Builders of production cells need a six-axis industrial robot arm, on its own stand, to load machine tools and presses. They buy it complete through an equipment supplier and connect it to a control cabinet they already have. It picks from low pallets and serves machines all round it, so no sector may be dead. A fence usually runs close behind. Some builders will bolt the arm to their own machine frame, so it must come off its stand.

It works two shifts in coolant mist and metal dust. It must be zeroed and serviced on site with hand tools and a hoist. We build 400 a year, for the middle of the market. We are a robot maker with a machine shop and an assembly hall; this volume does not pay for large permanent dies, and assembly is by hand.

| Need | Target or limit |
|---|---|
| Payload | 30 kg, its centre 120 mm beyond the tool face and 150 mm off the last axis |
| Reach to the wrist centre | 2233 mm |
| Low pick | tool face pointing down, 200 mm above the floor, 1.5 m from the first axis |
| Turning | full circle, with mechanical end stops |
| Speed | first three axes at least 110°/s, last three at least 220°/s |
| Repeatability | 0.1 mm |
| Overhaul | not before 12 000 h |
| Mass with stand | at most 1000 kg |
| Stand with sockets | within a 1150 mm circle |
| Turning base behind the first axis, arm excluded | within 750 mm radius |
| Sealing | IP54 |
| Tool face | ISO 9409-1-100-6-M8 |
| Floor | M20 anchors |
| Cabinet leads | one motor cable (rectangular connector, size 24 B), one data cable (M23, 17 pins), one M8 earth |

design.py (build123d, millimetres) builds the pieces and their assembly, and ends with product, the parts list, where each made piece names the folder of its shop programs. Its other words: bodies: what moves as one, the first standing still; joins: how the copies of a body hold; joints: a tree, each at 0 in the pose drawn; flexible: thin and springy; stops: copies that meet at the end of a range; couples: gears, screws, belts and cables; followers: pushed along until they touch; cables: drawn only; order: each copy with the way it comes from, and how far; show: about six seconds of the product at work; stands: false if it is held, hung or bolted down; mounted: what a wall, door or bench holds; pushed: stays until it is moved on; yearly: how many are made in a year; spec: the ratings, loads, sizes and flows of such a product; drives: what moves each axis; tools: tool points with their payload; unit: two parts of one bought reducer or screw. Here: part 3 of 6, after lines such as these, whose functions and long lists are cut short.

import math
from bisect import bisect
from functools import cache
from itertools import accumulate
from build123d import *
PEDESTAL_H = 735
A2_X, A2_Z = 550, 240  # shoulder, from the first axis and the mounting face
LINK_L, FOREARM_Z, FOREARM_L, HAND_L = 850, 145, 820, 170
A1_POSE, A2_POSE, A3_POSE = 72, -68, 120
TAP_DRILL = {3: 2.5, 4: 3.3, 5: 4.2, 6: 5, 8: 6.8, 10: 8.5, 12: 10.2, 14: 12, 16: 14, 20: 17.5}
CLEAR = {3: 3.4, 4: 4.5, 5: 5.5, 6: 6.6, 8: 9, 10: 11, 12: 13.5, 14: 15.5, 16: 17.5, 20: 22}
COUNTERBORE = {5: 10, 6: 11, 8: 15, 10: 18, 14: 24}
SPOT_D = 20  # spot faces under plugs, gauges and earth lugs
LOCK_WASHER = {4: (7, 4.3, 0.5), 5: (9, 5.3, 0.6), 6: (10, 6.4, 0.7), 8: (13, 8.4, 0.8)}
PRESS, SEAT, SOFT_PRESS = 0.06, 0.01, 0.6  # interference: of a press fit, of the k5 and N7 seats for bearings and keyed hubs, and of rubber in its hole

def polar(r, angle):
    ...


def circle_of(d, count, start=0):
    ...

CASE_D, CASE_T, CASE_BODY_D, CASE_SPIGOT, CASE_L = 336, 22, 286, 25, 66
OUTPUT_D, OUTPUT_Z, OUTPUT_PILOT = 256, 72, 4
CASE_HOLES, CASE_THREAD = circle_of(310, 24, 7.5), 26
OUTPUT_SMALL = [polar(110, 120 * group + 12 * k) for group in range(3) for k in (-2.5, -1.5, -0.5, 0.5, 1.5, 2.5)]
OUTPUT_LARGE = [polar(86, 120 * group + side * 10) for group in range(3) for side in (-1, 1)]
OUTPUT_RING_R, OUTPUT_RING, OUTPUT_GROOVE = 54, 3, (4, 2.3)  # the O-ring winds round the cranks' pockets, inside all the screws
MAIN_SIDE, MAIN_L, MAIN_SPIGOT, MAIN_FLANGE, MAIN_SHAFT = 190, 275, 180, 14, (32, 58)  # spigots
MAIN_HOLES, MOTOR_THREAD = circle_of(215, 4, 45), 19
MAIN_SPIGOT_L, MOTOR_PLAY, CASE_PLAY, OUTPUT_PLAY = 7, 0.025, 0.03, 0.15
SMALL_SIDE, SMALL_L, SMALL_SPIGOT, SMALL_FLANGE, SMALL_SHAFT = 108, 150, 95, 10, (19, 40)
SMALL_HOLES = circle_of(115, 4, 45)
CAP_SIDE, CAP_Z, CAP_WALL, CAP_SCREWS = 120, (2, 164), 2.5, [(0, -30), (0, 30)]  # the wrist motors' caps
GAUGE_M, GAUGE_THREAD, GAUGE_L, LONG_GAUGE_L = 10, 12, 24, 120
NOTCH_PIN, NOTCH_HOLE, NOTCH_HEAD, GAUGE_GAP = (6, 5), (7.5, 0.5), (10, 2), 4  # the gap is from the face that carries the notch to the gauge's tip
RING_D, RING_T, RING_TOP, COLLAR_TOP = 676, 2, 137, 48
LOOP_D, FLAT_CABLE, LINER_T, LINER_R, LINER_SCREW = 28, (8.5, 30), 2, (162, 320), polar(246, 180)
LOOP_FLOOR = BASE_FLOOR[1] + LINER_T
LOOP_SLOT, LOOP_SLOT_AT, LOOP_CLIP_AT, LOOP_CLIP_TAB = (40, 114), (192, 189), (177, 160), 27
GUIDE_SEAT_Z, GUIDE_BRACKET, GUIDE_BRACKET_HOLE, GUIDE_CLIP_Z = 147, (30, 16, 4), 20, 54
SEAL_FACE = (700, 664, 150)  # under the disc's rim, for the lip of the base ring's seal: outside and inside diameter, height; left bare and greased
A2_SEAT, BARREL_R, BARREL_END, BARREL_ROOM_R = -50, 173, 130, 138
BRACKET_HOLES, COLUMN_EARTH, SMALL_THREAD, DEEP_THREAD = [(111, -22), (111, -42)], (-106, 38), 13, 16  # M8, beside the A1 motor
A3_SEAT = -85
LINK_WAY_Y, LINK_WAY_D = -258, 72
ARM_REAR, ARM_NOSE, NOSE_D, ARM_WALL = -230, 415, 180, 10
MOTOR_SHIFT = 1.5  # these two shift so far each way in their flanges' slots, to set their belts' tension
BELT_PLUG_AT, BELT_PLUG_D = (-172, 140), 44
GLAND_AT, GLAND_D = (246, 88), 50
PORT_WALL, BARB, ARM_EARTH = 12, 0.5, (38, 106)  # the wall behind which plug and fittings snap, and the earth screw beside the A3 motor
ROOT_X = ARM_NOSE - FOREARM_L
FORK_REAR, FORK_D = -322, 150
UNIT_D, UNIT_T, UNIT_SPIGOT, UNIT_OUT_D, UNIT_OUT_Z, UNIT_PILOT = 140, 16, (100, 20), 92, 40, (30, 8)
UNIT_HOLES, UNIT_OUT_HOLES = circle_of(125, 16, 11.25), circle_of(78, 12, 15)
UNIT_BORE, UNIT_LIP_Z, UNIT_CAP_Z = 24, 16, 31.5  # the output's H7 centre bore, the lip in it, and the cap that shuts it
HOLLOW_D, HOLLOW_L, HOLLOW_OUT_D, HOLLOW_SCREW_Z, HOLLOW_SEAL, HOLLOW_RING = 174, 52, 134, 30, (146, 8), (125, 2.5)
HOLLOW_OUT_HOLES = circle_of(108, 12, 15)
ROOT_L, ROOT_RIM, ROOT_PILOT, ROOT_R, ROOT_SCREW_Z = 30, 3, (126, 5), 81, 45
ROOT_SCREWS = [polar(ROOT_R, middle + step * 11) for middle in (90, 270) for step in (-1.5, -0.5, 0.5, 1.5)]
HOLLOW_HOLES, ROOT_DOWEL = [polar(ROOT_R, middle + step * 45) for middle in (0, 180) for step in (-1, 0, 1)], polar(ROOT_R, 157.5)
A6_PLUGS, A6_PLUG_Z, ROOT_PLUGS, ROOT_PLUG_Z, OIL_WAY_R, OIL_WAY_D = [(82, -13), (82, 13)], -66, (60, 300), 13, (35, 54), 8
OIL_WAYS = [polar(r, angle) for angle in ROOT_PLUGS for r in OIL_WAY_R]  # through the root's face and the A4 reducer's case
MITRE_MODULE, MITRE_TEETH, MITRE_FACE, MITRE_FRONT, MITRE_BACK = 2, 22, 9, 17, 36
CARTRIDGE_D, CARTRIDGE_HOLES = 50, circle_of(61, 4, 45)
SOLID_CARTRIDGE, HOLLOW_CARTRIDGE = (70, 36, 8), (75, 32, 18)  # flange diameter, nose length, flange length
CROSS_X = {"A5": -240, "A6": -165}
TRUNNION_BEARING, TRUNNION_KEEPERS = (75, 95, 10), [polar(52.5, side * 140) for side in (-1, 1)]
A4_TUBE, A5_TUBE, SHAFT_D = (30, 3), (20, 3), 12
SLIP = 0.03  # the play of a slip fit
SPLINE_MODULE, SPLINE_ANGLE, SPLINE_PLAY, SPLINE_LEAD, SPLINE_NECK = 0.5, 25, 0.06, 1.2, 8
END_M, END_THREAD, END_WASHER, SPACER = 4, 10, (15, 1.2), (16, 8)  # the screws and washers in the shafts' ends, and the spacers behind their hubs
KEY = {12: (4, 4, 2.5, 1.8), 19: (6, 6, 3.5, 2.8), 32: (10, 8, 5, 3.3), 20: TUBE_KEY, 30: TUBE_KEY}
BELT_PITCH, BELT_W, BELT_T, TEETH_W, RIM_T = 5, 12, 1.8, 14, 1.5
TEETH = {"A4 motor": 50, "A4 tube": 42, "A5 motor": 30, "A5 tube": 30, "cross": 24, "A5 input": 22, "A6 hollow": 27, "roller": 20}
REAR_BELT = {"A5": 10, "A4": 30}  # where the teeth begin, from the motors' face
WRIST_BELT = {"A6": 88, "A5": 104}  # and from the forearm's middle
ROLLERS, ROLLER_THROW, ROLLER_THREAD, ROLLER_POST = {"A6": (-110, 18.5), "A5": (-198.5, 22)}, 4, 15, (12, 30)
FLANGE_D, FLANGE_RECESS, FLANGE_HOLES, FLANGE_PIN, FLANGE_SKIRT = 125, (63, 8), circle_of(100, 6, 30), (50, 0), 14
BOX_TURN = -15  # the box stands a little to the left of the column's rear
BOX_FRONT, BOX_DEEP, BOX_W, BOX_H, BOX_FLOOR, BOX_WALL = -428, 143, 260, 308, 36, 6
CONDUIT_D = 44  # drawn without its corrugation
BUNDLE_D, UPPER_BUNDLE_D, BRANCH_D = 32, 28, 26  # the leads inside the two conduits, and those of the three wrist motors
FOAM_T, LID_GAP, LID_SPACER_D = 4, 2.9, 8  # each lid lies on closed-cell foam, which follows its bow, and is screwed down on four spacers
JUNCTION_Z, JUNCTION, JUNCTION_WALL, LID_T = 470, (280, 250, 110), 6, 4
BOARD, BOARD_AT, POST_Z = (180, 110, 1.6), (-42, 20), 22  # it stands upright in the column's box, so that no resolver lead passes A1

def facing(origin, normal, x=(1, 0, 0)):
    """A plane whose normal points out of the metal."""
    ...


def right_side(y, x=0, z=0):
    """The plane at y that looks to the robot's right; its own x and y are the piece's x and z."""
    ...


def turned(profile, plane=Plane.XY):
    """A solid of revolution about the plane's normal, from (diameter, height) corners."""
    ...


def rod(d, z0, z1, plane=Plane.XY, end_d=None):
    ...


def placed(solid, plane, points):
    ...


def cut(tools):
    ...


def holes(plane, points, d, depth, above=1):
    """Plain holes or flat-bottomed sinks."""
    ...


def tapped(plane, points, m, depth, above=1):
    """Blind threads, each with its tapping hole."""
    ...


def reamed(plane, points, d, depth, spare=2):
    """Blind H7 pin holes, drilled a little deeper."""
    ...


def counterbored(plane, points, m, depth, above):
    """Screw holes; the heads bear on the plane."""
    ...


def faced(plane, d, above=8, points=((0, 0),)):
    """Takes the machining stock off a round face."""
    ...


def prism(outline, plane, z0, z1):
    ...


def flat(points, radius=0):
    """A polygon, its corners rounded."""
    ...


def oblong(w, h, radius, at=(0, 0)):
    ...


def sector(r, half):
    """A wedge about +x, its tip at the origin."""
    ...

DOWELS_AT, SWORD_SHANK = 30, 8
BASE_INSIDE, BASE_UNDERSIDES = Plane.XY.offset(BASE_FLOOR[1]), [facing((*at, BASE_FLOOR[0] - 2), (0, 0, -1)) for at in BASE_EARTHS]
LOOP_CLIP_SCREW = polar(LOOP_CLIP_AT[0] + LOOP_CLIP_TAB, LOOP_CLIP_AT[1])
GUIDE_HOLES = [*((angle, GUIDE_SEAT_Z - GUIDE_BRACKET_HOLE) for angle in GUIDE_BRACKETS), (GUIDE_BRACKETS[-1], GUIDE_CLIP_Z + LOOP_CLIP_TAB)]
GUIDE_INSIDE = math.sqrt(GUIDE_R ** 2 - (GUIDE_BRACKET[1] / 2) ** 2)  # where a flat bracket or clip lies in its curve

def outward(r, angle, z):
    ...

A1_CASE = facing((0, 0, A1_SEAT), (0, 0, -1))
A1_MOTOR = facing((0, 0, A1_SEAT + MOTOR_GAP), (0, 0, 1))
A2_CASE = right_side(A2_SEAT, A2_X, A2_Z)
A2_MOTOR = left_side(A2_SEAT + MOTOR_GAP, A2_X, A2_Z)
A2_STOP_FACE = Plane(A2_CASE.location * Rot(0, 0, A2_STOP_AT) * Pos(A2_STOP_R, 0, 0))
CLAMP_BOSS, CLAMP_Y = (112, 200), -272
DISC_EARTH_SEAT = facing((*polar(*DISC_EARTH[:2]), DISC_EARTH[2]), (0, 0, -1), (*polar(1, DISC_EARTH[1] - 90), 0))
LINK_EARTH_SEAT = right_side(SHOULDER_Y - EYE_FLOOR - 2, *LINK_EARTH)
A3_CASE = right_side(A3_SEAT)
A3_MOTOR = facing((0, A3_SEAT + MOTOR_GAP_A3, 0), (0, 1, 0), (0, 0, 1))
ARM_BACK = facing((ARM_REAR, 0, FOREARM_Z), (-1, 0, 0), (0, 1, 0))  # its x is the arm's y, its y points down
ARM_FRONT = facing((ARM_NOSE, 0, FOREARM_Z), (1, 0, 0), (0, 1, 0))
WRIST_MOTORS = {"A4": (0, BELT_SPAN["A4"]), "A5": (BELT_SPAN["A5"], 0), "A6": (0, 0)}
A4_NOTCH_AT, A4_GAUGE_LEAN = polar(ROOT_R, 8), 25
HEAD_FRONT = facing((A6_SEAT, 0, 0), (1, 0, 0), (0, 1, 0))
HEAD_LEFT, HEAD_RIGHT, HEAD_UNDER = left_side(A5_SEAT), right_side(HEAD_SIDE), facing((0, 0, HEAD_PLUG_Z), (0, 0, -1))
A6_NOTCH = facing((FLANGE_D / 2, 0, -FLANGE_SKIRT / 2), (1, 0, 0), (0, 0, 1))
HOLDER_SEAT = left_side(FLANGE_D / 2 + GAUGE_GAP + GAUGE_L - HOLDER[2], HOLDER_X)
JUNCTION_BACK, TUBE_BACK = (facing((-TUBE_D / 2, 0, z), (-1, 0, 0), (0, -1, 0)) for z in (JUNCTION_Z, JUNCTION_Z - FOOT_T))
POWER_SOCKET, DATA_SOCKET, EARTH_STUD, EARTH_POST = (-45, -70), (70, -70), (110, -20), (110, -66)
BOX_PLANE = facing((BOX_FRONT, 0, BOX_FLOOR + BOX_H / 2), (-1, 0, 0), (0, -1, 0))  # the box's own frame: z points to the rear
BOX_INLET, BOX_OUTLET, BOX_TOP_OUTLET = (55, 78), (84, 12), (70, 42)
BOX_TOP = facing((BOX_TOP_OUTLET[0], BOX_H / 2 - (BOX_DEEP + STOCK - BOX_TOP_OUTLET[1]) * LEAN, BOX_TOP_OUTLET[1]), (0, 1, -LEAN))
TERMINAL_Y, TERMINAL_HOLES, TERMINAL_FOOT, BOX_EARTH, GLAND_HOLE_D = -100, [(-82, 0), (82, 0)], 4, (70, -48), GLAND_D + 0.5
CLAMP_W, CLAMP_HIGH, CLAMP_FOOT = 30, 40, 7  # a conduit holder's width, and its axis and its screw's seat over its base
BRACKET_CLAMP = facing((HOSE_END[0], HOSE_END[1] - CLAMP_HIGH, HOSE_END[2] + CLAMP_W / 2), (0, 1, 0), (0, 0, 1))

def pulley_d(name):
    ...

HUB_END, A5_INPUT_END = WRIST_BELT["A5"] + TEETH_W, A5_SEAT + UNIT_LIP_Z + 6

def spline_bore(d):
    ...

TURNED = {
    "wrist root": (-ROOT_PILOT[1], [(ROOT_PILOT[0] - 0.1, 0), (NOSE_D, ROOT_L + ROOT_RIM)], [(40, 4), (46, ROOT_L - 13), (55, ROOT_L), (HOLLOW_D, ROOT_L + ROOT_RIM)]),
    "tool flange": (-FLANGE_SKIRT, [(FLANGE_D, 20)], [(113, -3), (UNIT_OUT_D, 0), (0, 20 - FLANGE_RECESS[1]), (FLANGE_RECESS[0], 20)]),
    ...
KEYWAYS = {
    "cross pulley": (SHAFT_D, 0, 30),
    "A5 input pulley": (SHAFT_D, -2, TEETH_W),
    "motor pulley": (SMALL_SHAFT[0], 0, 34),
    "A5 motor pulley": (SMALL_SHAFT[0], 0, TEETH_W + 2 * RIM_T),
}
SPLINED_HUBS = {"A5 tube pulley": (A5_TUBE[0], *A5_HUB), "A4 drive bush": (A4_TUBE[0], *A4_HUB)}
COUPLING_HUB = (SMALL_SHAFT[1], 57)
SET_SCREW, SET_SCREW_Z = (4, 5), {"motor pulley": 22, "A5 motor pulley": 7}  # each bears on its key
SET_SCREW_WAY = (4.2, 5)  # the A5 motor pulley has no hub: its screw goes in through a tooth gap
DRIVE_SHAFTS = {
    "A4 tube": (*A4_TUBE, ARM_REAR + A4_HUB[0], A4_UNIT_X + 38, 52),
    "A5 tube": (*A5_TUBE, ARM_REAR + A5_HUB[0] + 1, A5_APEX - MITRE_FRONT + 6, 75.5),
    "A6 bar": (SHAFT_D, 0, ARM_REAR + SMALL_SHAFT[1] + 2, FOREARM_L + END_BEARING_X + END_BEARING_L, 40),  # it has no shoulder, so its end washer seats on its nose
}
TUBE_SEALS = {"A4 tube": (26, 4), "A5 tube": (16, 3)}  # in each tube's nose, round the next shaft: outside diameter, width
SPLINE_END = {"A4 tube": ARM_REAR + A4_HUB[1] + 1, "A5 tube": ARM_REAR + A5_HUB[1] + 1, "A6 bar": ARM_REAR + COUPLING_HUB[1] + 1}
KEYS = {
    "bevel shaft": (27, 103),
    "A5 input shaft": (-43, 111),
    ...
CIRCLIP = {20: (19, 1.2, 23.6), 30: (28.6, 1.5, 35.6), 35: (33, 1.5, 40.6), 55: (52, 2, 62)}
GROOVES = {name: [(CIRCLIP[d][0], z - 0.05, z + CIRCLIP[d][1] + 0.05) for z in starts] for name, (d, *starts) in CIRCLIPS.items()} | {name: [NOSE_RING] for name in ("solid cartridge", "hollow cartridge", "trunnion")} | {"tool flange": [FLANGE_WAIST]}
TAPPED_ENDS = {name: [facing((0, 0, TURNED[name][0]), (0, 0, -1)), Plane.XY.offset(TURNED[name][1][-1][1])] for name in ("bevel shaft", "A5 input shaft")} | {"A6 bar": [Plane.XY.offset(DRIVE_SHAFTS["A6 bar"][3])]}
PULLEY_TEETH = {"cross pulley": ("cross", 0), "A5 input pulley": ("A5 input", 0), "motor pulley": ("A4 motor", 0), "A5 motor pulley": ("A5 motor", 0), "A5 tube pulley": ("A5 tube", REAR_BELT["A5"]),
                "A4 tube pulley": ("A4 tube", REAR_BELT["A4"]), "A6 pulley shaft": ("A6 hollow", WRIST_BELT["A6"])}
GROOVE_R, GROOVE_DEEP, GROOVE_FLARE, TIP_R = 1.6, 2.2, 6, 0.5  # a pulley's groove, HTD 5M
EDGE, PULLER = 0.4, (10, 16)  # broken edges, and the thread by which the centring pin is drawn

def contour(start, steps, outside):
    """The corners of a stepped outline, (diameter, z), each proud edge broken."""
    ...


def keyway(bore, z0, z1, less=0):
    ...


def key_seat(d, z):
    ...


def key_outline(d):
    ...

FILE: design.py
def groove_line(kind, away=0):
    """The groove that lies on +x, from tip to tip: round root, flared flanks, rounded tips; or the line so far off the metal."""
    rim, flank, normal = pulley_d(kind) / 2, Vector(polar(1, GROOVE_FLARE)), Vector(polar(1, GROOVE_FLARE + 90))
    root = Vector(rim - GROOVE_DEEP + GROOVE_R, 0)
    foot = root + normal * (GROOVE_R + TIP_R)
    tip = foot + flank * (math.sqrt((rim - TIP_R) ** 2 - foot.dot(normal) ** 2) - foot.dot(flank))
    points = [tip + tip.normalized() * (TIP_R + away), tip - normal * (TIP_R + away), root + normal * (GROOVE_R - away)]
    points += [Vector(p.X, -p.Y) for p in points[::-1]]
    with BuildLine() as line:
        RadiusArc(*points[:2], TIP_R + away)
        Line(*points[1:3])
        ThreePointArc(points[2], root - (GROOVE_R - away, 0), points[3])
        Line(*points[3:5])
        RadiusArc(*points[4:], TIP_R + away)
    return line.wire()


def cut_teeth(kind, z):
    line = groove_line(kind)
    ends = line @ 0, line @ 1
    gap = Face(Wire([*line.edges(), *Wire.make_polygon([ends[1], ends[1] * 1.1, ends[0] * 1.1, ends[0]], close=False).edges()]))
    cut([prism(gap.rotate(Axis.Z, 360 * k / TEETH[kind]), Plane.XY, z, z + TEETH_W) for k in range(TEETH[kind])])


def spline_teeth(d):
    return round(d / SPLINE_MODULE) - 2


def spline_flanks(d, hub):
    """The flanks of a shaft's teeth, or of its hub's gaps, each as three points, anticlockwise round; a tooth lies on +x."""
    m, count, angle = SPLINE_MODULE, spline_teeth(d), math.radians(SPLINE_ANGLE)
    pitch, play = m * count / 2, SPLINE_PLAY / 2 * (1 if hub else -1)
    involute = lambda r: math.tan(a := math.acos(min(pitch * math.cos(angle) / r, 1))) - a
    half = lambda r: math.degrees((math.pi * m / 2 + play) / (2 * pitch) + involute(pitch) - involute(r))
    radii = [pitch + m * h for h in ((-1, 0, 1.2) if hub else (-1.25, 0, 1.05))]
    return [[polar(r, 360 * k / count + side * half(r)) for r in radii[::-side]] for k in range(count) for side in (-1, 1)]


def spline(d, z0, z1, hub=False):
    flanks = spline_flanks(d, hub)
    edges = [edge for flank, following in zip(flanks, flanks[1:] + flanks[:1]) for edge in (Edge.make_three_point_arc(*flank), Edge.make_line(flank[-1], following[0]))]
    return prism(Face(Wire(edges)), Plane.XY, z0, z1)


def spline_mouth(d, z):
    """The lead-in of a hub, as (diameter, z) corners."""
    return [(spline_bore(d), z - SPLINE_LEAD), (spline_bore(d) + 2 * SPLINE_LEAD, z)]


def cut_splined_hub(d, z0, z1):
    cut([spline(d, z0 - 0.5, z1 + 1, hub=True)])
    cut(turned([(0, z1 - SPLINE_LEAD), *spline_mouth(d, z1), (0, z1)]))


def shaft_features(name):
    """Key seats, grooves and tapped ends."""
    for z in KEYS.get(name, ()):
        d = shaft_d_at(name, z)
        cut(prism(key_outline(d), key_seat(d, z), 0, 5))
    for d, z0, z1 in GROOVES.get(name, ()):
        cut(turned([(d, z0), (d + 10, z0), (d + 10, z1), (d, z1)]))
    for plane in TAPPED_ENDS.get(name, ()):
        tapped(plane, [(0, 0)], END_M, END_THREAD)


def shaft_d_at(name, z):
    return DRIVE_SHAFTS[name][0] if name in DRIVE_SHAFTS else round(next(d for d, end in TURNED[name][1] if z < end))


def over_keyway(hub, bore, z):
    """A hub's skin over its keyway, and the wall there."""
    return facing((hub / 2, 0, z), (1, 0, 0), (0, 0, 1)), (hub - bore) / 2 - KEY[bore][3]


def set_screw_seat(name):
    z = SET_SCREW_Z[name]
    return over_keyway(next(d for d, end in TURNED[name][1] if z < end), KEYWAYS[name][0], z)


def turned_blank(name):
    start, outside, inside = TURNED[name]
    with BuildPart() as piece:
        with BuildSketch(Plane.XZ):
            Polygon(*[(d / 2, z) for d, z in contour(start, outside, True)], (0, outside[-1][1]), (0, start), align=None)
        revolve(axis=Axis.Z)
        for first, last in ((0, len(inside)),) if all(d for d, _ in inside) else ((0, 2), (3, 4)):
            if bore := [p for p in contour(start, inside, False) if p[0] and (start if not first else inside[first - 1][1]) <= p[1] <= inside[last - 1][1]]:
                cut(turned([(0, bore[0][1]), *bore, (0, bore[-1][1])]))
        shaft_features(name)
        if name in KEYWAYS:
            cut(keyway(*KEYWAYS[name]))
        if name in SET_SCREW_Z:
            plane, wall = set_screw_seat(name)
            holes(plane, [(0, 0)], SET_SCREW[0], wall + 0.5)
        if name == "A5 motor pulley":
            holes(plane, [(0, 0)], *SET_SCREW_WAY)
        if name in PULLEY_TEETH:
            cut_teeth(*PULLEY_TEETH[name])
        if name in SPLINED_HUBS:
            cut_splined_hub(*SPLINED_HUBS[name])
    return piece.part


ROOT_SCREW_SEAT = facing((0, 0, 7), (0, 0, -1))
FLANGE_FACE = Plane.XY.offset(20)
FLANGE_SCREW_SEAT = Plane.XY.offset(12)
CARTRIDGE_SCREW_SEAT = Plane.XY.offset(HOLLOW_CARTRIDGE[1] + 11)
ROOT_PLUG_SEATS = [facing((*polar(NOSE_D / 2 - 1, angle), ROOT_PLUG_Z), (*polar(1, angle), 0), (*polar(1, angle + 90), 0)) for angle in ROOT_PLUGS]
ROOT_OIL_BORE = NOSE_D / 2 - OIL_WAY_R[0] + OIL_WAY_D / 2
PIN_HEAD = Plane.XY.offset(TURNED["centring pin"][1][-1][1])


def make_wrist_root():
    with BuildPart() as root:
        add(turned_blank("wrist root"))
        holes(Plane.XY, ROOT_SCREWS, CLEAR[6], 1, ROOT_L + 1)
        holes(Plane.XY, [ROOT_DOWEL], 6, 1, ROOT_L + 1)
        counterbored(ROOT_SCREW_SEAT, HOLLOW_HOLES, 6, ROOT_L, 8)
        holes(Plane.XY.offset(ROOT_L), OIL_WAYS, OIL_WAY_D, ROOT_L - ROOT_PLUG_Z)
        for plane in ROOT_PLUG_SEATS:
            faced(plane, SPOT_D)
            holes(plane, [(0, 0)], TAP_DRILL[12], ROOT_OIL_BORE)
            holes(plane, [(0, 0)], 12, 14)
    return root.part


def make_tool_flange():
    with BuildPart() as flange:
        add(turned_blank("tool flange"))
        tapped(FLANGE_FACE, FLANGE_HOLES, 8, 13)
        reamed(FLANGE_FACE, [FLANGE_PIN], 8, 12)
        counterbored(FLANGE_SCREW_SEAT, UNIT_OUT_HOLES, 6, 13, 9)
        holes(A6_NOTCH, [(0, 0)], NOTCH_PIN[0], 8)
    return flange.part


def make_solid_cartridge():
    with BuildPart() as cartridge:
        add(turned_blank("solid cartridge"))
        holes(Plane.XY.offset(44), CARTRIDGE_HOLES, CLEAR[5], SOLID_CARTRIDGE[2])
    return cartridge.part


def hollow_cartridge(name):
    with BuildPart() as cartridge:
        add(turned_blank(name))
        counterbored(CARTRIDGE_SCREW_SEAT, CARTRIDGE_HOLES, 5, 11, 8)
    return cartridge.part


def make_hollow_cartridge():
    return hollow_cartridge("hollow cartridge")


def make_trunnion():
    """Its outer bearing, a 6204, takes the pull of both wrist belts."""
    return hollow_cartridge("trunnion")


def spline_neck(name):
    """The neck in which the hob runs out: diameter, from, to."""
    return DRIVE_SHAFTS[name][0] - 5 * SPLINE_MODULE, SPLINE_END[name], SPLINE_END[name] + SPLINE_NECK


def drive_shaft(name):
    d, wall, start, end, seat_l = DRIVE_SHAFTS[name]
    bore, (neck, z0, z1) = d - 2 * wall if wall else 0, spline_neck(name)
    tail = [(d - 2 * SPLINE_LEAD, start), (d - SLIP, start + SPLINE_LEAD), (d - SLIP, z0), (neck, z0), (neck, z1)]
    with BuildPart() as shaft:
        add(turned([(bore, start), *tail, *contour(z1, [(d - SLIP, end - seat_l), (d + SEAT, end)], True), (bore, end)]))
        cut(rod(d + 2, start - 1, z0 + 1) - spline(d, start - 2, z0 + 2))
        if name in TUBE_SEALS:
            holes(Plane.XY.offset(end), [(0, 0)], *TUBE_SEALS[name])
        shaft_features(name)
    return shaft.part


def make_bearing_plate():
    return turned_blank("bearing plate")


def make_centring_pin():
    with BuildPart() as pin:
        add(turned_blank("centring pin"))
        tapped(PIN_HEAD, [(0, 0)], *PULLER)
    return pin.part


def make_bevel_shaft():
    return turned_blank("bevel shaft")


def make_a5_input_shaft():
    return turned_blank("A5 input shaft")


def make_a6_pulley_shaft():
    return turned_blank("A6 pulley shaft")


def make_cross_pulley():
    return turned_blank("cross pulley")


def make_a5_input_pulley():
    return turned_blank("A5 input pulley")


def make_motor_pulley():
    return turned_blank("motor pulley")


def make_a5_motor_pulley():
    return turned_blank("A5 motor pulley")


def make_a4_drive_bush():
    return turned_blank("A4 drive bush")


def make_a5_tube_pulley():
    return turned_blank("A5 tube pulley")


def make_a4_tube_pulley():
    return turned_blank("A4 tube pulley")


def make_a4_tube():
    return drive_shaft("A4 tube")


def make_a5_tube():
    return drive_shaft("A5 tube")


def make_a6_bar():
    return drive_shaft("A6 bar")


# ================================================================ standard parts
HEAD_D = {3: 5.5, 4: 7, 5: 8.5, 6: 10, 8: 13, 10: 16, 12: 18, 14: 21, 16: 24}
BEARINGS = {"6001": (12, 28, 8, 17.1), "6901": (12, 24, 6, 15.8), "6804": (20, 32, 7, 23.8), "6204": (20, 47, 14, 28.6), "6006": (30, 55, 13, 38),
            "6807": (35, 47, 7, 41), "6811": (55, 72, 9, 63), "6815": (*TRUNNION_BEARING, 82)}


def hexagon(across_flats, z0, z1):
    return prism(flat(circle_of(across_flats / math.cos(math.radians(30)), 6)), Plane.XY, z0, z1)


def ring_of(outside, inside, z0, z1):
    return turned([(inside, z0), (outside, z0), (outside, z1), (inside, z1)])


def shank(m, length):
    return [(0, -length), (m - 1, -length), (m, 0.5 - length), (m, 0)]


@cache
def cap_screw(m, length):
    """ISO 4762"""
    d = HEAD_D[m]
    return turned([*shank(m, length), (d, 0), (d, 0.9 * m), (0.89 * d, m), (0, m)]) - hexagon(0.8 * m, 0.45 * m, m + 1)


@cache
def button_screw(m, length):
    """ISO 7380"""
    d, h = {4: 7.6, 5: 9.5, 6: 10.5}[m], 0.55 * m
    return turned([*shank(m, length), (d, 0), (d, 0.15 * h), (0.9 * d, 0.4 * h), (0.42 * d, h), (0, h)]) - hexagon(0.6 * m, 0.4 * h, h + 1)


def set_screw(m, length):
    """ISO 4026"""
    return turned([*shank(m, length), (0, 0)]) - hexagon(m / 2, -0.575 * m, 1)


def hexagon_bolt(m, length, across_flats, high):
    return turned([*shank(m, length), (0, 0)]) + hexagon(across_flats, 0, high)


def ball_row(name, play=0):
    """The balls, as one ring; drawn where they alone locate a splined hub or a floating ring along its axis"""
    _, _, width, race = BEARINGS[name]
    return [Solid.make_torus(race / 2, width / 4 + play, Plane.XY.offset(width / 2))] if name in ("6006", "6807", "6811", "6815") else []


@cache
def inner_ring(name):
    bore, _, width, race = BEARINGS[name]
    return ring_of(race, bore, 0, width) + ball_row(name)


@cache
def outer_ring(name):
    _, outside, width, race = BEARINGS[name]
    return ring_of(outside, race + 0.1, 0, width) - ball_row(name, 0.05)


def hexagon_nut(m, across_flats, high):
    return hexagon(across_flats, 0, high) - rod(m, -1, high + 1)


def make_lock_nut(m, across_flats, high, top):
    """ISO 7040"""
    return hexagon_nut(m, across_flats, high) + turned([(m, high), (0.94 * across_flats, high), (0.8 * across_flats, top), (m, top)])


def make_lock_washer(m):
    outside, bore, thick = LOCK_WASHER[m]
    return ring_of(outside, bore, 0, thick)


def make_key(d):
    return prism(key_outline(d), Plane.XY, 0, KEY[d][1])


def make_circlip(d):
    """Drawn without its eyes"""
    groove, thick, outside = CIRCLIP[d]
    return ring_of(outside, groove, 0, thick) - prism(sector(outside, 10), Plane.XY, -1, thick + 1)


LUG_T, LUG_END = 1.5, (15, 0, 18)


def make_lug():
    """An angled ring lug for an earth lead."""
    with BuildPart() as lug:
        with BuildSketch():
            SlotCenterPoint((LUG_END[0] / 2, 0), (0, 0), 14)
            Circle(4.2, mode=Mode.SUBTRACT)
        extrude(amount=LUG_T)
        add(ring_of(8, 6, LUG_T, LUG_END[2]).moved(Pos(LUG_END[0], 0, 0)))
    return lug.part


def make_lip_seal(bore, outside, width):
    return turned([(outside, 0), (outside, width), (bore + 2, width), (bore, width - 2), (bore, 1), (bore + 3, 1), (bore + 3, width - 3), (outside - 4, width - 3), (outside - 4, 0)])


def make_shaft_seal(shaft, outside, width):
    """A small lip seal, its hollow toward -z; it is drawn a little into shaft and bore."""
    inner, outer = shaft - SOFT_PRESS / 2, outside + SOFT_PRESS / 2
    step = (outer - inner) / 3
    return turned([(outer, 0), (outer, width), (inner + step, width), (inner, width - 1), (inner, 0.5), (inner + step, 0.5), (inner + step, width - 1.2), (outer - step, width - 1.2), (outer - step, 0)])


def make_ring_seal():
    """Half of the seal that is pushed onto the base ring's top edge; its lip is drawn as it rubs under the column's disc."""
    inner, outer, grip = RING_D / 2 - RING_T, RING_D / 2, SOFT_PRESS / 2
    low, web, top = RING_TOP - 12, RING_TOP + 2.5, SEAL_FACE[2]
    with BuildPart() as seal:
        with BuildSketch(Plane.XZ):
            Polygon((outer + 2, low), (outer + 2, web), (outer + 6, top), (outer + 3, top), (outer - 0.5, web), (inner - 2, web), (inner - 2, low),
                    (inner + grip, low), (inner + grip, RING_TOP), (outer - grip, RING_TOP), (outer - grip, low), align=None)
        revolve(axis=Axis.Z, revolution_arc=180)
    return seal.part


def make_buffer(d, high, m, length):
    return turned([*shank(m, length), (d, 0), (d, high - 3), (d - 5, high), (0, high)])


def make_gauge(length):
    """A hexagon and a dust cap over the thread, and under it the tube in which the pin slides."""
    m, thread = GAUGE_M, GAUGE_THREAD
    return turned([(0, -length), (7, -length), (8, 0.5 - length), (8, -thread), *shank(m, thread)[1:], (11, 0), (11, 13), (9, 14), (0, 14)]) + hexagon(14, 0, 5)


def make_notch_pin():
    """It is turned until its notch lies across the gauge's path, and set with retaining compound."""
    (d, length), (head, high) = NOTCH_PIN, NOTCH_HEAD
    pin = turned([(0, -length), (d - 1, -length), (d - SLIP, 0.5 - length), (d - SLIP, 0), (head, 0), (head, high), (0, high)])
    return pin - prism(flat([(0, high - 1), (2, high + 1), (-2, high + 1)]), Plane.YZ, -head, head)


def make_dowel(d, length):
    """ISO 2338"""
    return turned([(0, 0), (0.8 * d, 0), (d, 0.1 * d), (d, length - 0.1 * d), (0.8 * d, length), (0, length)])


def make_sword_pin():
    """Its head stands on the pedestal and is cut back to two lands, on y: it holds the robot from turning about the round dowel, and forgives their distance."""
    with BuildPart() as pin:
        add(make_dowel(12, 40))
        cut(turned([(SWORD_SHANK - 1, 0), (14, 0), (14, 20), (SWORD_SHANK + 2 * SEAT, 20), (SWORD_SHANK + 2 * SEAT, 1)]))
        cut([prism(flat([(side * x, y) for x, y in ((1.5, 6), (4.5, 0), (1.5, -6), (7, -6), (7, 6))]), Plane.XY, 20, 41) for side in (-1, 1)])
    return pin.part


def make_hose_clip():
    """The hose runs along y; the screw stands at the origin."""
    r = LOOP_D / 2
    with BuildPart() as clip:
        with BuildSketch(right_side(0)):
            with Locations((-LOOP_CLIP_TAB, r + 2)):
                Circle(r + 2)
                Circle(r, mode=Mode.SUBTRACT)
            with Locations((8, 0)):
                Rectangle(LOOP_CLIP_TAB + 8, 2, align=(Align.MAX, Align.MIN))
        extrude(amount=8, both=True)
        holes(Plane.XY.offset(2), [(0, 0)], CLEAR[6], 3)
    return clip.part


def make_angle_bracket():
    """One leg lies under z = 0, the other hangs behind x = 0."""
    leg, wide, t = GUIDE_BRACKET
    with BuildPart() as bracket:
        add(prism(flat([(0, 0), (-leg, 0), (-leg, -t), (-t, -t), (-t, -leg), (0, -leg)], 1), right_side(0), -wide / 2, wide / 2))
        holes(Plane.XY, [(-GUIDE_BRACKET_HOLE, 0)], CLEAR[6], t + 1)
        holes(Plane.YZ, [(0, -GUIDE_BRACKET_HOLE)], CLEAR[6], t + 1)
    return bracket.part


def make_plug(d, deep, head, high):
    return turned([(0, -deep), (d - 2, -deep), (d, 1 - deep), (d, 0), (head, 0), (head - 2, high), (0, high)])


def make_oil_plug():
    return turned([*shank(12, 10), (17, 0), (17, 4.5), (0, 4.5)]) - hexagon(6, -2, 5)


GLAND_HIGH, GLAND_THREAD, GLAND_NUT_T, SNAP_L = 26, 12, 5, PORT_WALL + 6
GLAND_BODY = [(GLAND_D + 14, 0), (GLAND_D + 14, 8), (GLAND_D + 8, 11), (GLAND_D + 6, GLAND_HIGH), (CONDUIT_D, GLAND_HIGH)]


def make_gland():
    """A conduit's end fitting, M50 x 1.5."""
    return turned([(CONDUIT_D, -GLAND_THREAD), *shank(GLAND_D, GLAND_THREAD)[1:], *GLAND_BODY])


def snap_fitting(hole, body):
    """Four fingers under a body; their barbs catch behind the arm's wall, with room for a casting's scatter."""
    catch = -PORT_WALL - 0.8
    with BuildPart() as fitting:
        add(turned([(hole - 6, -SNAP_L), (hole - 2, -SNAP_L), (hole + 2 * BARB, catch), (hole - 0.3, catch), (hole - 0.3, 0), *body]))
        with Locations((0, 0, -SNAP_L)), PolarLocations(0, 2, angular_range=180):
            Box(2 * hole, 3, 2 * SNAP_L - 2, mode=Mode.SUBTRACT)
    return fitting.part


def make_belt_plug():
    return snap_fitting(BELT_PLUG_D, [(52, 0), (50, 3), (0, 3), (0, 0), (BELT_PLUG_D - 6, 0)])


def make_bush(hole, wall, ways):
    """A rubber bush with a lip on each side of the wall; it is split to its ways (x, y, d), which grip the cables."""
    d = hole + SOFT_PRESS
    with BuildPart() as bush:
        add(turned([(0, -wall - 5), (d - 3, -wall - 5), (d + 3, -wall), (d, -wall), (d, 0), (d + 10, 0), (d + 8, 3), (0, 3)]))
        for x, y, size in ways:
            holes(Plane.XY, [(x, y)], size, wall + 6, 4)
    return bush.part

def make_bundle_bush(bundle):
    """Sits in a gland behind the conduit's end, by two barbs, and grips the bundle."""
    d = CONDUIT_D + SOFT_PRESS
    return turned([(bundle, -GLAND_THREAD), (d - 2, -GLAND_THREAD), (d + 2, -8), (d, -8), (d, -6), (d + 2, -3), (d, -3), (d, 0), (bundle, 0)])


def make_grommet():
    return turned([(CONDUIT_D + 4, -22), (LINK_WAY_D - 4, -22), (LINK_WAY_D + SOFT_PRESS, -18), (LINK_WAY_D + SOFT_PRESS, 0), (60, 4), (58, 22), (CONDUIT_D + 4, 22)])


def make_conduit_clamp():
    """A conduit holder; its screw lies under the conduit."""
    with BuildPart() as clamp:
        with BuildSketch(Plane.YZ):
            with Locations((0, CLAMP_HIGH)):
                Circle(31)
            Rectangle(40, 30, align=(Align.CENTER, Align.MIN))
            with Locations((0, CLAMP_HIGH)):
                Circle(CONDUIT_D / 2, mode=Mode.SUBTRACT)
        extrude(amount=CLAMP_W / 2, both=True)
        counterbored(Plane.XY.offset(CLAMP_FOOT), [(0, 0)], 8, 8, 70)
    return clamp.part


# ================================================================ cycloidal reducer
CRANKS, PILLARS, ECCENTRIC, GEAR_SCREW_Z = circle_of(124, 3, 60), circle_of(160, 3), 1.5, 62
DISC_LAYERS = [(-2, 12.5, ECCENTRIC), (13.5, 28, -ECCENTRIC)]


def make_reducer_case():
    spigot = CASE_BODY_D - CASE_PLAY
    with BuildPart() as case:
        add(turned([(260, -CASE_SPIGOT), (spigot - 2, -CASE_SPIGOT), (spigot, 1 - CASE_SPIGOT), (spigot, -14), (281.2, -14), (281.2, -10), (spigot, -10), (spigot, 0), (CASE_D, 0), (CASE_D, CASE_T - 1),
                    (CASE_D - 2, CASE_T), (CASE_BODY_D, CASE_T), (CASE_BODY_D, CASE_L - 1), (CASE_BODY_D - 2, CASE_L), (272, CASE_L), (272, 49), (260, 49), (260, 29), (240, 29), (240, -3), (260, -3)]))
        holes(Plane.XY.offset(CASE_T), CASE_HOLES, CLEAR[12], CASE_T + 1)
    return case.part


def output_ring_line(offset=0):
    """The middle line of the output's O-ring, or a line beside it."""
    with BuildSketch() as outline:
        Circle(31)
        with Locations(*CRANKS):
            Circle(OUTPUT_RING_R)
        fillet(outline.vertices().filter_by(lambda v: math.hypot(v.X, v.Y) < 40), 12)
    line = outline.sketch.face().outer_wire()
    return line.offset_2d(offset) if offset else line


def make_output_ring():
    line = output_ring_line()
    return Solid.sweep(Face(Wire.make_circle(OUTPUT_RING / 2, Plane(line @ 0, z_dir=line % 0))), line)


def make_reducer_output():
    d, face, (wide, deep) = OUTPUT_D - OUTPUT_PLAY, Plane.XY.offset(OUTPUT_Z), OUTPUT_GROOVE
    with BuildPart() as output:
        add(turned([(31, 29), (216, 29), (216, 49.05), (d, 49.05), (d, OUTPUT_Z - 1), (d - 2, OUTPUT_Z), (31, OUTPUT_Z)]))
        add(turned([(56, -27), (226, -27), (226, -23.05), (216, -23.05), (216, -3), (56, -3)]))
        add(placed(rod(48, -4, 30), Plane.XY, PILLARS))
        cut(prism(Face(output_ring_line(wide / 2), [output_ring_line(-wide / 2)]), face, -deep, 1))
        holes(face, CRANKS, 98, 17)
        holes(face, CRANKS, 30, 96)
        holes(face, OUTPUT_SMALL, 10, 22)
        holes(face, OUTPUT_LARGE, 14, 27)
    return output.part


def make_reducer_disc():
    with BuildPart() as disc:
        with BuildSketch():
            Circle(117)
            Circle(19, mode=Mode.SUBTRACT)
            with Locations(*PILLARS):
                Circle(27, mode=Mode.SUBTRACT)
            with Locations(*CRANKS):
                Circle(22, mode=Mode.SUBTRACT)
        extrude(amount=14.5)
    return disc.part


def make_reducer_crank():
    with BuildPart() as crank:
        add([rod(30, -24, 57), rod(94, 57, 69)])
        add([rod(44, z0, z1, Plane((x, 0, 0))) for z0, z1, x in DISC_LAYERS])
    return crank.part


def make_input_gear(gap):
    """On the motor's shaft, in the motor's frame."""
    d, length = MAIN_SHAFT
    with BuildPart() as gear:
        add(turned([(d, -6), (50, -6), (50, -length - 4), (28, -length - 10), (28, -gap - 56), (29.6, -gap - 56), (29.6, -gap - 69), (15, -gap - 69), (15, -gap - GEAR_SCREW_Z), (9, -gap - GEAR_SCREW_Z), (9, -length), (d, -length)]))
        cut(keyway(d, -length, -5))
    return gear.part


# ================================================================ servo motors
MOTORS = {"main": (MAIN_SIDE, MAIN_L, MAIN_SPIGOT, MAIN_FLANGE, MAIN_SHAFT, MAIN_HOLES, 12), "wrist": (SMALL_SIDE, SMALL_L, SMALL_SPIGOT, SMALL_FLANGE, SMALL_SHAFT, SMALL_HOLES, 8)}
SHIELD_Z = -4  # the face of the end shield, inside the spigot
MOTOR_SEAL = (47, 7)  # a main motor closes its reducer's oil room, so its end shield has a lip seal to DIN 3760: outside diameter, width


def octagon(side, corner):
    h = side / 2
    return flat([(h, h - corner), (h - corner, h), (corner - h, h), (-h, h - corner), (-h, corner - h), (corner - h, -h), (h - corner, -h), (h, corner - h)], 4)


def motor_inside(size):
    """Bore, rotor and journal diameters, and where stator, brake and resolver lie."""
    side, length, *_, (shaft, _), _, _ = MOTORS[size]
    at = lambda a, b: (round(a * length), round(b * length))
    return round(0.8 * side), round(0.46 * side), shaft + 3, at(0.12, 0.58), at(0.62, 0.76), at(0.84, 0.91)


def make_motor_case(size):
    side, length, spigot, flange, _, screws, m = MOTORS[size]
    bore, _, journal, stator, brake, resolver = motor_inside(size)
    corner, cap = round(0.34 * side), round(0.93 * length)
    play, deep = (MOTOR_PLAY, MAIN_SPIGOT_L) if size == "main" else (0.03, 4)
    with BuildPart() as case:
        extrude(octagon(side, round(0.085 * side)), flange)
        extrude(octagon(side - 2, corner), cap)
        for z0, z1 in ((0.3, 0.33), (0.66, 0.93)):  # a band, and the end shield
            add(prism(octagon(side, corner - 1), Plane.XY, round(z0 * length), round(z1 * length)))
        add(rod(0.8 * side, cap, length, end_d=0.72 * side))
        add([rod(spigot - 20, SHIELD_Z, 0), turned([(spigot - 24, -deep), (spigot - 1, -deep), (spigot - play, 0.5 - deep), (spigot - play, 0), (spigot - 24, 0)])])
        holes(Plane.XY.offset(flange), screws, CLEAR[m], flange + 5, 0)
        if size == "wrist":
            cut([prism(oblong(CLEAR[m] + 0.02, m + 2 * MOTOR_SHIFT + 0.5, CLEAR[m] / 2 - 0.1, at), Plane.XY, -5, flange) for at in screws])
            holes(Plane.XY.offset(length), CAP_SCREWS, 4, 10)
        else:
            holes(facing((0, 0, SHIELD_Z), (0, 0, -1)), [(0, 0)], *MOTOR_SEAL)
        cut(turned([(0, -5), (journal + 0.06, -5), (journal + 0.06, stator[0] - 4), (bore, stator[0] - 4), (bore, brake[1]), (journal + 0.06, brake[1]), (journal + 0.06, resolver[0]), (bore / 2, resolver[0]), (bore / 2, resolver[1] + 3), (0, resolver[1] + 3)]))
    return case.part


def make_motor_rotor(size):
    d, length = MOTORS[size][4]
    _, drum, journal, stator, brake, resolver = motor_inside(size)
    with BuildPart() as rotor:
        add(turned([(0, -length), (d - 1, -length), (d, 0.5 - length), (d, -5), (journal, -5), (journal, stator[0] - 3.95), (journal + 8, stator[0] - 3.95), (journal + 8, stator[0]), (drum, stator[0]), (drum, stator[1]),
                    (journal + 8, stator[1]), (journal + 8, brake[1] - 0.05), (journal, brake[1] - 0.05), (journal, resolver[1]), (0, resolver[1])]))
        add(keyway(d, 3 - length, -12, less=0.3))
        if size == "main":
            holes(facing((0, 0, -length), (0, 0, -1)), [(0, 0)], 8, 34)
    return rotor.part


def make_motor_stator(size):
    bore, drum, _, stator, _, _ = motor_inside(size)
    return ring_of(bore, drum + 1.6, *stator)


def make_motor_brake(size):
    bore, _, journal, _, brake, _ = motor_inside(size)
    return ring_of(bore - 10, journal + 9, *brake)


def make_motor_resolver(size):
    bore, _, journal, _, _, resolver = motor_inside(size)
    return ring_of(bore / 2, journal + 1, *resolver)


def make_motor_seal():
    """Its hollow faces the oil."""
    _, _, journal, _, _, _ = motor_inside("main")
    return make_shaft_seal(journal, *MOTOR_SEAL)


def make_motor_plugs(size):
    """The angled power and resolver sockets on their common foot: on the main motors' end, on the wrist motors' side."""
    with BuildPart() as plugs:
        Box(36, 72, 5, align=(Align.CENTER, Align.CENTER, Align.MIN)) if size == "main" else Box(64, 38, 10, align=(Align.CENTER, Align.CENTER, Align.MIN))
        for x, y, d in ((0, -19, 30), (0, 19, 24)) if size == "main" else ((-16, 0, 26), (16, 0, 22)):
            high = 36 if size == "main" else 25
            way = facing((x, y, high), (-1, 0, 0), (0, 1, 0)) if size == "main" else facing((x, y, high), (0, 1, 0))
            add([rod(d - 3, 2, high, Plane((x, y, 0))), turned([(0, -d / 2), (d - 5, -d / 2), (d, 3 - d / 2), (d, 26), (d + 3, 26), (d + 3, 44), (d - 6, 52), (0, 52)], way)])
    return plugs.part


# ================================================================ strain wave units
def make_unit_case():
    d, deep = UNIT_SPIGOT[0] - 0.03, UNIT_SPIGOT[1]
    with BuildPart() as case:
        add(turned([(84, -18.05), (60, -18.05), (60, -deep), (d - 1, -deep), (d, 0.5 - deep), (d, -12), (d - 3, -12), (d - 3, -9.2), (d, -9.2), (d, 0), (UNIT_D, 0), (UNIT_D, UNIT_T), (110, UNIT_T), (110, 36), (92.1, 36), (92.1, 30.05), (98.1, 30.05), (98.1, 19.95), (92.1, 19.95), (92.1, 13), (84, 13)]))
        holes(Plane.XY.offset(UNIT_T), UNIT_HOLES, CLEAR[5], UNIT_T + 1)
    return case.part


def make_unit_output():
    d, (pilot, deep), face = UNIT_OUT_D - 0.03, UNIT_PILOT, Plane.XY.offset(UNIT_OUT_Z)
    with BuildPart() as output:
        add(turned([(80, -18), (83, -18), (83, 14), (d, 14), (d, 20), (98, 20), (98, 30), (d, 30), (d, UNIT_OUT_Z), (pilot, UNIT_OUT_Z), (pilot, UNIT_OUT_Z - deep),
                    (UNIT_BORE, UNIT_OUT_Z - deep), (UNIT_BORE, UNIT_LIP_Z), (21, UNIT_LIP_Z), (21, 13), (70, 13), (70, -3.95), (80, -3.95)]))
        holes(face, UNIT_OUT_HOLES, 6, 16)
    return output.part


def make_wave_generator(bore, z0, z1, cam):
    with BuildPart() as generator:
        add(turned([(bore, z0), (bore + 6, z0), (bore + 14, z0 + 2), (bore + 14, cam), (79.9, cam), (79.9, cam + 14), (bore + 14, cam + 14), (bore + 14, z1), (bore, z1)]))
        cut(keyway(bore, z0 - 1, z1 + 1))
        holes(Plane.XY.offset(cam + 14), circle_of(bore + 34, 6), OIL_WAY_D, 15)
    return generator.part


def face_groove(z, way):
    """The corners, outward, of a groove for one of the A4 unit's two O-rings."""
    d, cord = HOLLOW_RING
    return [(d - 1.36 * cord, z), (d - 1.36 * cord, z + way * 0.76 * cord), (d + 1.36 * cord, z + way * 0.76 * cord), (d + 1.36 * cord, z)]


def make_hollow_case():
    """Its crossed rollers run on a circle of 137."""
    d, (seal, wide), back, front = HOLLOW_D - 0.03, HOLLOW_SEAL, facing((0, 0, 0), (0, 0, -1)), Plane.XY.offset(HOLLOW_L)
    with BuildPart() as case:
        add(turned([(84, 4.95), (50, 4.95), (50, 0), *face_groove(0, 1), (d - 1, 0), (d, 0.5), (d, HOLLOW_L - 1), (d - 2, HOLLOW_L), (seal, HOLLOW_L), (seal, HOLLOW_L - wide), (HOLLOW_OUT_D + 0.1, HOLLOW_L - wide),
                    (HOLLOW_OUT_D + 0.1, 40.05), (146.1, 40.05), (146.1, 25.95), (128.1, 25.95), (128.1, 22), (84, 22)]))
        holes(back, HOLLOW_HOLES, 6, 16)
        holes(back, HOLLOW_OUT_HOLES, COUNTERBORE[6], 23)  # the ways to the output's screws
        for ways, deep in ((OIL_WAYS[::2], 6), (OIL_WAYS[1::2], 23)):
            holes(Plane.XY, ways, OIL_WAY_D, 1, deep)
        holes(Plane.XY, [ROOT_DOWEL], 6, 1, 12)
        holes(front, ROOT_SCREWS, CLEAR[6], HOLLOW_L + 1)
        cut([prism(oblong(24, COUNTERBORE[6], 5.4, (ROOT_R + 6.5, 0)).rotate(Axis.Z, math.degrees(math.atan2(y, x))), Plane.XY, ROOT_SCREW_Z, HOLLOW_L + 1) for x, y in ROOT_SCREWS])
        holes(front, [A4_NOTCH_AT], NOTCH_PIN[0], NOTCH_PIN[1] + 1)
    return case.part


def make_hollow_output():
    top, pilot = FORK_REAR - ROOT_X - ROOT_L, HOLLOW_CARTRIDGE[0] + 0.03
    with BuildPart() as output:
        add(turned([(80, 5), (83, 5), (83, 23), (128, 23), (128, 26), (146, 26), (146, 40), (HOLLOW_OUT_D, 40), (HOLLOW_OUT_D, top), *face_groove(top, -1)[::-1], (pilot, top), (pilot, 19.05), (80, 19.05)]))
        counterbored(facing((0, 0, HOLLOW_SCREW_Z), (0, 0, -1)), HOLLOW_OUT_HOLES, 6, top, 8)
    return output.part


# ================================================================ gears, belts and fittings from the catalogue
def mitre_gap(shrink):
    """One tooth gap on the back cone, an involute of the equivalent spur gear, scaled toward the apex."""
    m, root2 = MITRE_MODULE, math.sqrt(2)
    r = m * MITRE_TEETH / 2
    pitch, base = r * root2, r * root2 * math.cos(math.radians(20))
    involute = lambda radius: math.tan(a := math.acos(min(base / radius, 1))) - a
    half = lambda radius: ((math.pi * m / 2 + 0.16) / 2 / pitch + involute(radius) - involute(pitch)) * root2

    def spot(h, side):
        angle = side * half(pitch + h) + math.pi / MITRE_TEETH
        return Vector((r + h / root2) * math.cos(angle), (r + h / root2) * math.sin(angle), r - h / root2) * shrink

    left, right = ([spot(h * m, side) for h in (-1.25, -0.85, -0.4, 0, 0.5, 1.15)] for side in (-1, 1))
    return Wire([Edge.make_spline(left), Edge.make_line(left[-1], right[-1]), Edge.make_spline(right[::-1]), Edge.make_line(right[0], left[0])])


MITRE_HUBS, MITRE_SCREW_Z = {SHAFT_D: (26, 15.2), A5_TUBE[0]: (30, 23.5)}, 30  # by bore: hub, and the shoulder that bears on a bearing's inner ring


def mitre_screw_seat(bore):
    return over_keyway(MITRE_HUBS[bore][0], bore, MITRE_SCREW_Z)


def make_mitre_gear(bore):
    r, step = MITRE_MODULE * MITRE_TEETH / 2, MITRE_MODULE / math.sqrt(2)
    inner = 1 - MITRE_FACE / (r * math.sqrt(2))
    tip, heel, toe = (r + step, r - step), (r - 2.4 * step, r + 2.4 * step), (r - 1.4 * step, r + 1.4 * step)
    (hub, shoulder), (screw, wall) = MITRE_HUBS[bore], mitre_screw_seat(bore)
    with BuildPart() as gear:
        add(turned([(bore, toe[1] * inner), (2 * toe[0] * inner, toe[1] * inner), (2 * tip[0] * inner, tip[1] * inner), (2 * tip[0], tip[1]), (2 * heel[0], heel[1]), (hub, heel[1]),
                    (hub, MITRE_BACK - 1.5), (shoulder, MITRE_BACK - 1.5), (shoulder, MITRE_BACK), (bore, MITRE_BACK)]))
        near, far = mitre_gap(inner - 0.06), mitre_gap(1.06)
        sides = [Face.make_surface_from_curves(a, b) for a, b in zip(near.edges(), far.edges())]
        gap = Solid(Shell([*sides, Face.make_surface(near), Face.make_surface(far)])).fix()
        cut([gap.rotate(Axis.Z, 360 * k / MITRE_TEETH) for k in range(MITRE_TEETH)])
        cut(keyway(bore, 10, 40))
        holes(screw, [(0, 0)], SET_SCREW[0], wall + 0.5)
    return gear.part


def wrapped(wheels):
    """The outline that runs anticlockwise round wheels (x, y, r)."""
    runs = []
    for (x0, y0, a), (x1, y1, b) in zip(wheels, wheels[1:] + wheels[:1]):
        way = math.degrees(math.atan2(y1 - y0, x1 - x0) - math.acos((a - b) / math.hypot(x1 - x0, y1 - y0)))
        runs.append((Vector(x0, y0) + polar(a, way), Vector(x1, y1) + polar(b, way)))
    with BuildSketch() as outline:
        with BuildLine():
            for (start, end), (following, _) in zip(runs, runs[1:] + runs[:1]):
                Line(start, end)
                TangentArc(end, following, tangent=end - start)
        make_face()
    return outline.sketch


def make_belt(first, second, span, *rollers):
    """The first pulley is at the origin, the second on +x."""
    loop = lambda extra: wrapped([(0, 0, pulley_d(first) / 2 + extra), (span, 0, pulley_d(second) / 2 + extra), *((x, y, pulley_d("roller") / 2 + extra) for x, y in rollers)])
    return prism(loop(BELT_T - 0.02) - loop(0.02), Plane.XY, (TEETH_W - BELT_W) / 2, (TEETH_W + BELT_W) / 2)


def make_wrist_belt(axis, second):
    x, z = ROLLERS[axis]
    return make_belt("cross", second, -CROSS_X[axis], (x - CROSS_X[axis], z))


ROLLER_HUB_D, ROLLER_HIGH, ROLLER_GRIP = 20, TEETH_W + 2, 7


def make_roller_hub():
    """Turned about its screw with a key, it moves the roller into the belt."""
    with BuildPart() as hub:
        add(turned([(0, 0), (23, 0), (23, 0.95), (ROLLER_HUB_D, 0.95), (ROLLER_HUB_D, ROLLER_HIGH - 0.95), (23, ROLLER_HIGH - 0.95), (23, ROLLER_HIGH), (0, ROLLER_HIGH)]))
        counterbored(Plane.XY.offset(ROLLER_GRIP), [(-ROLLER_THROW, 0)], 6, ROLLER_GRIP + 1, ROLLER_HIGH)
        cut(hexagon(4, ROLLER_HIGH - 6, ROLLER_HIGH + 1).moved(Pos(5.5, 0, 0)))
    return hub.part


def make_roller():
    with BuildPart() as roller:
        add(ring_of(pulley_d("roller"), ROLLER_HUB_D + 0.06, 1, 1 + TEETH_W))
        cut_teeth("roller", 1)
    return roller.part


COUPLING_SCREW = facing((0, 14.5, 22), (0, 1, 0))


def make_coupling():
    """On the A6 motor's shaft, from the motor's face."""
    d, length = SMALL_SHAFT
    with BuildPart() as coupling:
        add(turned([(d, 5), (29, 5), (29, COUPLING_HUB[1]), (spline_bore(SHAFT_D), COUPLING_HUB[1]), (spline_bore(SHAFT_D), length), (d, length)]))
        cut(keyway(d, 4, length))
        cut_splined_hub(SHAFT_D, *COUPLING_HUB)
        holes(COUPLING_SCREW, [(0, 0)], SET_SCREW[0], 6)
    return coupling.part


def make_socket(w, h, high, screws, corner):
    with BuildPart() as socket:
        extrude(oblong(2 * screws[0][0] + 10, 2 * screws[0][1] + 10, 3), 5)
        extrude(oblong(w, h, corner), high)
        add(prism(oblong(w - 9, h - 9, corner - 4.5), Plane.XY, -14, 0))
        cut(prism(oblong(w - 6, h - 6, corner - 3), Plane.XY, 12, high))
        holes(Plane.XY.offset(5), screws, CLEAR[4], 6)
    return socket.part


def make_terminal_block():
    """Two decks of 18 ways: 18 phases, 12 brake cores, and six ways that are bridged for earth. Each way has an entry on either side."""
    with BuildPart() as block:
        Box(180, 30, TERMINAL_FOOT, align=(Align.CENTER, Align.CENTER, Align.MIN))
        Box(146, 50, 22, align=(Align.CENTER, Align.CENTER, Align.MIN))
        Box(146, 26, 40, align=(Align.CENTER, Align.CENTER, Align.MIN))
        cut([Solid.make_box(5, 6, 10, Plane((x - 2.5, side * y - 3, top - 8))) for x in range(-68, 69, 8) for y, top in ((19, 22), (7, 40)) for side in (-1, 1)])
        holes(Plane.XY.offset(TERMINAL_FOOT), TERMINAL_HOLES, CLEAR[6], TERMINAL_FOOT + 1)
    return block.part


# ================================================================ where everything stands
FLIP = Rot(180, 0, 0)
PEDESTAL = Rot(0, 0, -A1_POSE)
COLUMN = Pos(0, 0, PEDESTAL_H)
BASE = COLUMN * PEDESTAL
LINK = COLUMN * Pos(A2_X, 0, A2_Z) * Rot(0, A2_POSE, 0)
ARM = LINK * Pos(LINK_L, 0, 0) * Rot(0, A3_POSE, 0)
WRIST = ARM * Pos(FOREARM_L, 0, FOREARM_Z)
JUNCTION_AT = PEDESTAL * JUNCTION_BACK.location
LID_TOP = JUNCTION_AT * Pos(0, 0, JUNCTION[2] + LID_GAP + LID_T)
CARRIER = COLUMN * Rot(0, 0, BOX_TURN)
BOX = CARRIER * BOX_PLANE.location
STOP = COLUMN * A2_STOP_FACE.location
LOOP_CLIP = BASE * Pos(*LOOP_CLIP_SCREW, LOOP_FLOOR) * Rot(0, 0, LOOP_CLIP_AT[1])
GUIDE_BACKS = [COLUMN * outward(GUIDE_INSIDE, *at).location * FLIP for at in GUIDE_HOLES]
CASES = {"A1": ("column", COLUMN * A1_CASE.location), "A2": ("column", COLUMN * A2_CASE.location), "A3": ("arm", ARM * A3_CASE.location)}
OUTPUTS = {"A1": ("base", BASE * A1_CASE.location), "A2": ("link arm", LINK * right_side(A2_SEAT).location * Rot(0, 0, 180)), "A3": ("link arm", LINK * right_side(A3_SEAT, LINK_L).location)}
MAIN_MOTORS = {"A1": COLUMN * A1_MOTOR.location, "A2": COLUMN * A2_MOTOR.location, "A3": ARM * A3_MOTOR.location * Rot(0, 0, 180)}
WRIST_MOTOR_AT = {axis: ARM * ARM_BACK.location * Pos(*at) * Rot(0, 0, {"A4": 0, "A5": 90, "A6": -90}[axis]) for axis, at in WRIST_MOTORS.items()}
ROTORS = {axis: ARM * ARM_BACK.location * Pos(*at) * Rot(0, 0, 180) for axis, at in WRIST_MOTORS.items()}
ROTOR_BODY = {"A4": "A4 rotor", "A5": "A5 rotor", "A6": "A6 shaft"}
PLUGS = {"main": Pos(0, 0, MAIN_L), "wrist": facing((SMALL_SIDE / 2, 0, 0.8 * SMALL_L), (1, 0, 0), (0, -1, 0)).location}
SHAFTS = ARM * facing((0, 0, FOREARM_Z), (1, 0, 0), (0, -1, 0)).location
REAR = SHAFTS * Pos(0, 0, ARM_REAR)
ROOT = ARM * ARM_FRONT.location
A4_UNIT = ROOT * Pos(0, 0, ROOT_L)
A5_UNIT, A6_UNIT = WRIST * HEAD_LEFT.location, WRIST * HEAD_FRONT.location
TOOL = A6_UNIT * Pos(0, 0, UNIT_OUT_Z)
A5_MITRE, A6_MITRE = (WRIST * facing((x, 0, 0), (way, 0, 0), (0, -1, 0)).location for x, way in zip(CROSS_X.values(), (-1, 1)))
CROSS = {axis: WRIST * facing((x, 0, 0), (0, -1, 0), (0, 0, 1)).location for axis, x in CROSS_X.items()}
A5_INPUT = WRIST * facing((0, 0, 0), (0, -1, 0), (0, 0, 1)).location
A6_INPUT = WRIST * facing((0, 0, 0), (1, 0, 0), (0, -1, 0)).location
BEVEL_SHAFTS = [("fork", "A5 cross", CROSS["A5"]), ("fork", "A6 cross", CROSS["A6"]), ("head", "A6 input", A6_INPUT)]
SOLID_SHAFTS = [*(("bevel shaft", body, place) for _, body, place in BEVEL_SHAFTS), ("A5 input shaft", "A5 input", A5_INPUT), ("A6 bar", "A6 shaft", SHAFTS)]
TUBES = [("A6 pulley shaft", "A6 hollow", A5_INPUT), ("A4 tube", "A4 shaft", SHAFTS), ("A5 tube", "A5 shaft", SHAFTS)]
MITRES = {SHAFT_D: [*((body, place) for _, body, place in BEVEL_SHAFTS), ("A6 shaft", A6_MITRE)], A5_TUBE[0]: [("A5 shaft", A5_MITRE), ("A6 hollow", A5_INPUT)]}
ROLLER_AT = {axis: WRIST * right_side(1 - WRIST_BELT[axis], *at).location for axis, at in ROLLERS.items()}
GLANDS = [BOX * Pos(*BOX_INLET) * FLIP, BOX * Pos(*BOX_OUTLET) * FLIP, BOX * BOX_TOP.location]
BOARD_PLACE, BOX_LID_TOP = BOX * Pos(*BOARD_AT, POST_Z) * Rot(0, 0, 90), BOX * Pos(0, 0, BOX_DEEP + LID_GAP + LID_T)
ARM_LEADS = [(6, 14, 12), (-6, 14, 8), (0, -7, BRANCH_D), (-15, 6, 6)]  # through the arm's left fitting: A3 power and resolver, wrist motors, earth
JUNCTION_LEADS = [(0, 4, LOOP_D), (0, -18, 6)]  # through the pedestal's skin: the harness, and the base frame's earth
CLAMPS = [COLUMN * right_side(CLAMP_Y, *CLAMP_BOSS).location, COLUMN * BRACKET_CLAMP.location]
# the earth leads' lugs, on bare metal
EARTHS = {"junction box": ("base", JUNCTION_AT * Pos(*EARTH_POST, POST_Z) * Rot(0, 0, 90)), "column": ("column", MAIN_MOTORS["A1"] * Pos(*COLUMN_EARTH) * Rot(0, 0, 180)),
          "arm": ("arm", ARM * A3_MOTOR.location * Pos(*ARM_EARTH) * Rot(0, 0, 90)), "column box": ("column", BOX * Pos(*BOX_EARTH, POST_Z) * Rot(0, 0, 180)),
          "base frame": ("base", BASE * BASE_UNDERSIDES[0].location), "link arm": ("link arm", LINK * LINK_EARTH_SEAT.location * Rot(0, 0, 180)),
          "under A1": ("base", BASE * BASE_UNDERSIDES[1].location), "over A1": ("column", COLUMN * DISC_EARTH_SEAT.location),
          "lid": ("base", LID_TOP * Pos(*EARTH_STUD, -LID_T) * Rot(0, 180, 0))}

PULLEYS = {
    "motor pulley": [("A4 rotor", ROTORS["A4"] * Pos(0, 0, -REAR_BELT["A4"] - TEETH_W))],
    "A5 motor pulley": [("A5 rotor", ROTORS["A5"] * Pos(0, 0, -REAR_BELT["A5"] - TEETH_W))],
    "cross pulley": [("A5 cross", CROSS["A5"] * Pos(0, 0, HUB_END) * FLIP), ("A6 cross", CROSS["A6"] * Pos(0, 0, WRIST_BELT["A6"]))],
}
HOLDER_AT = WRIST * HOLDER_SEAT.location
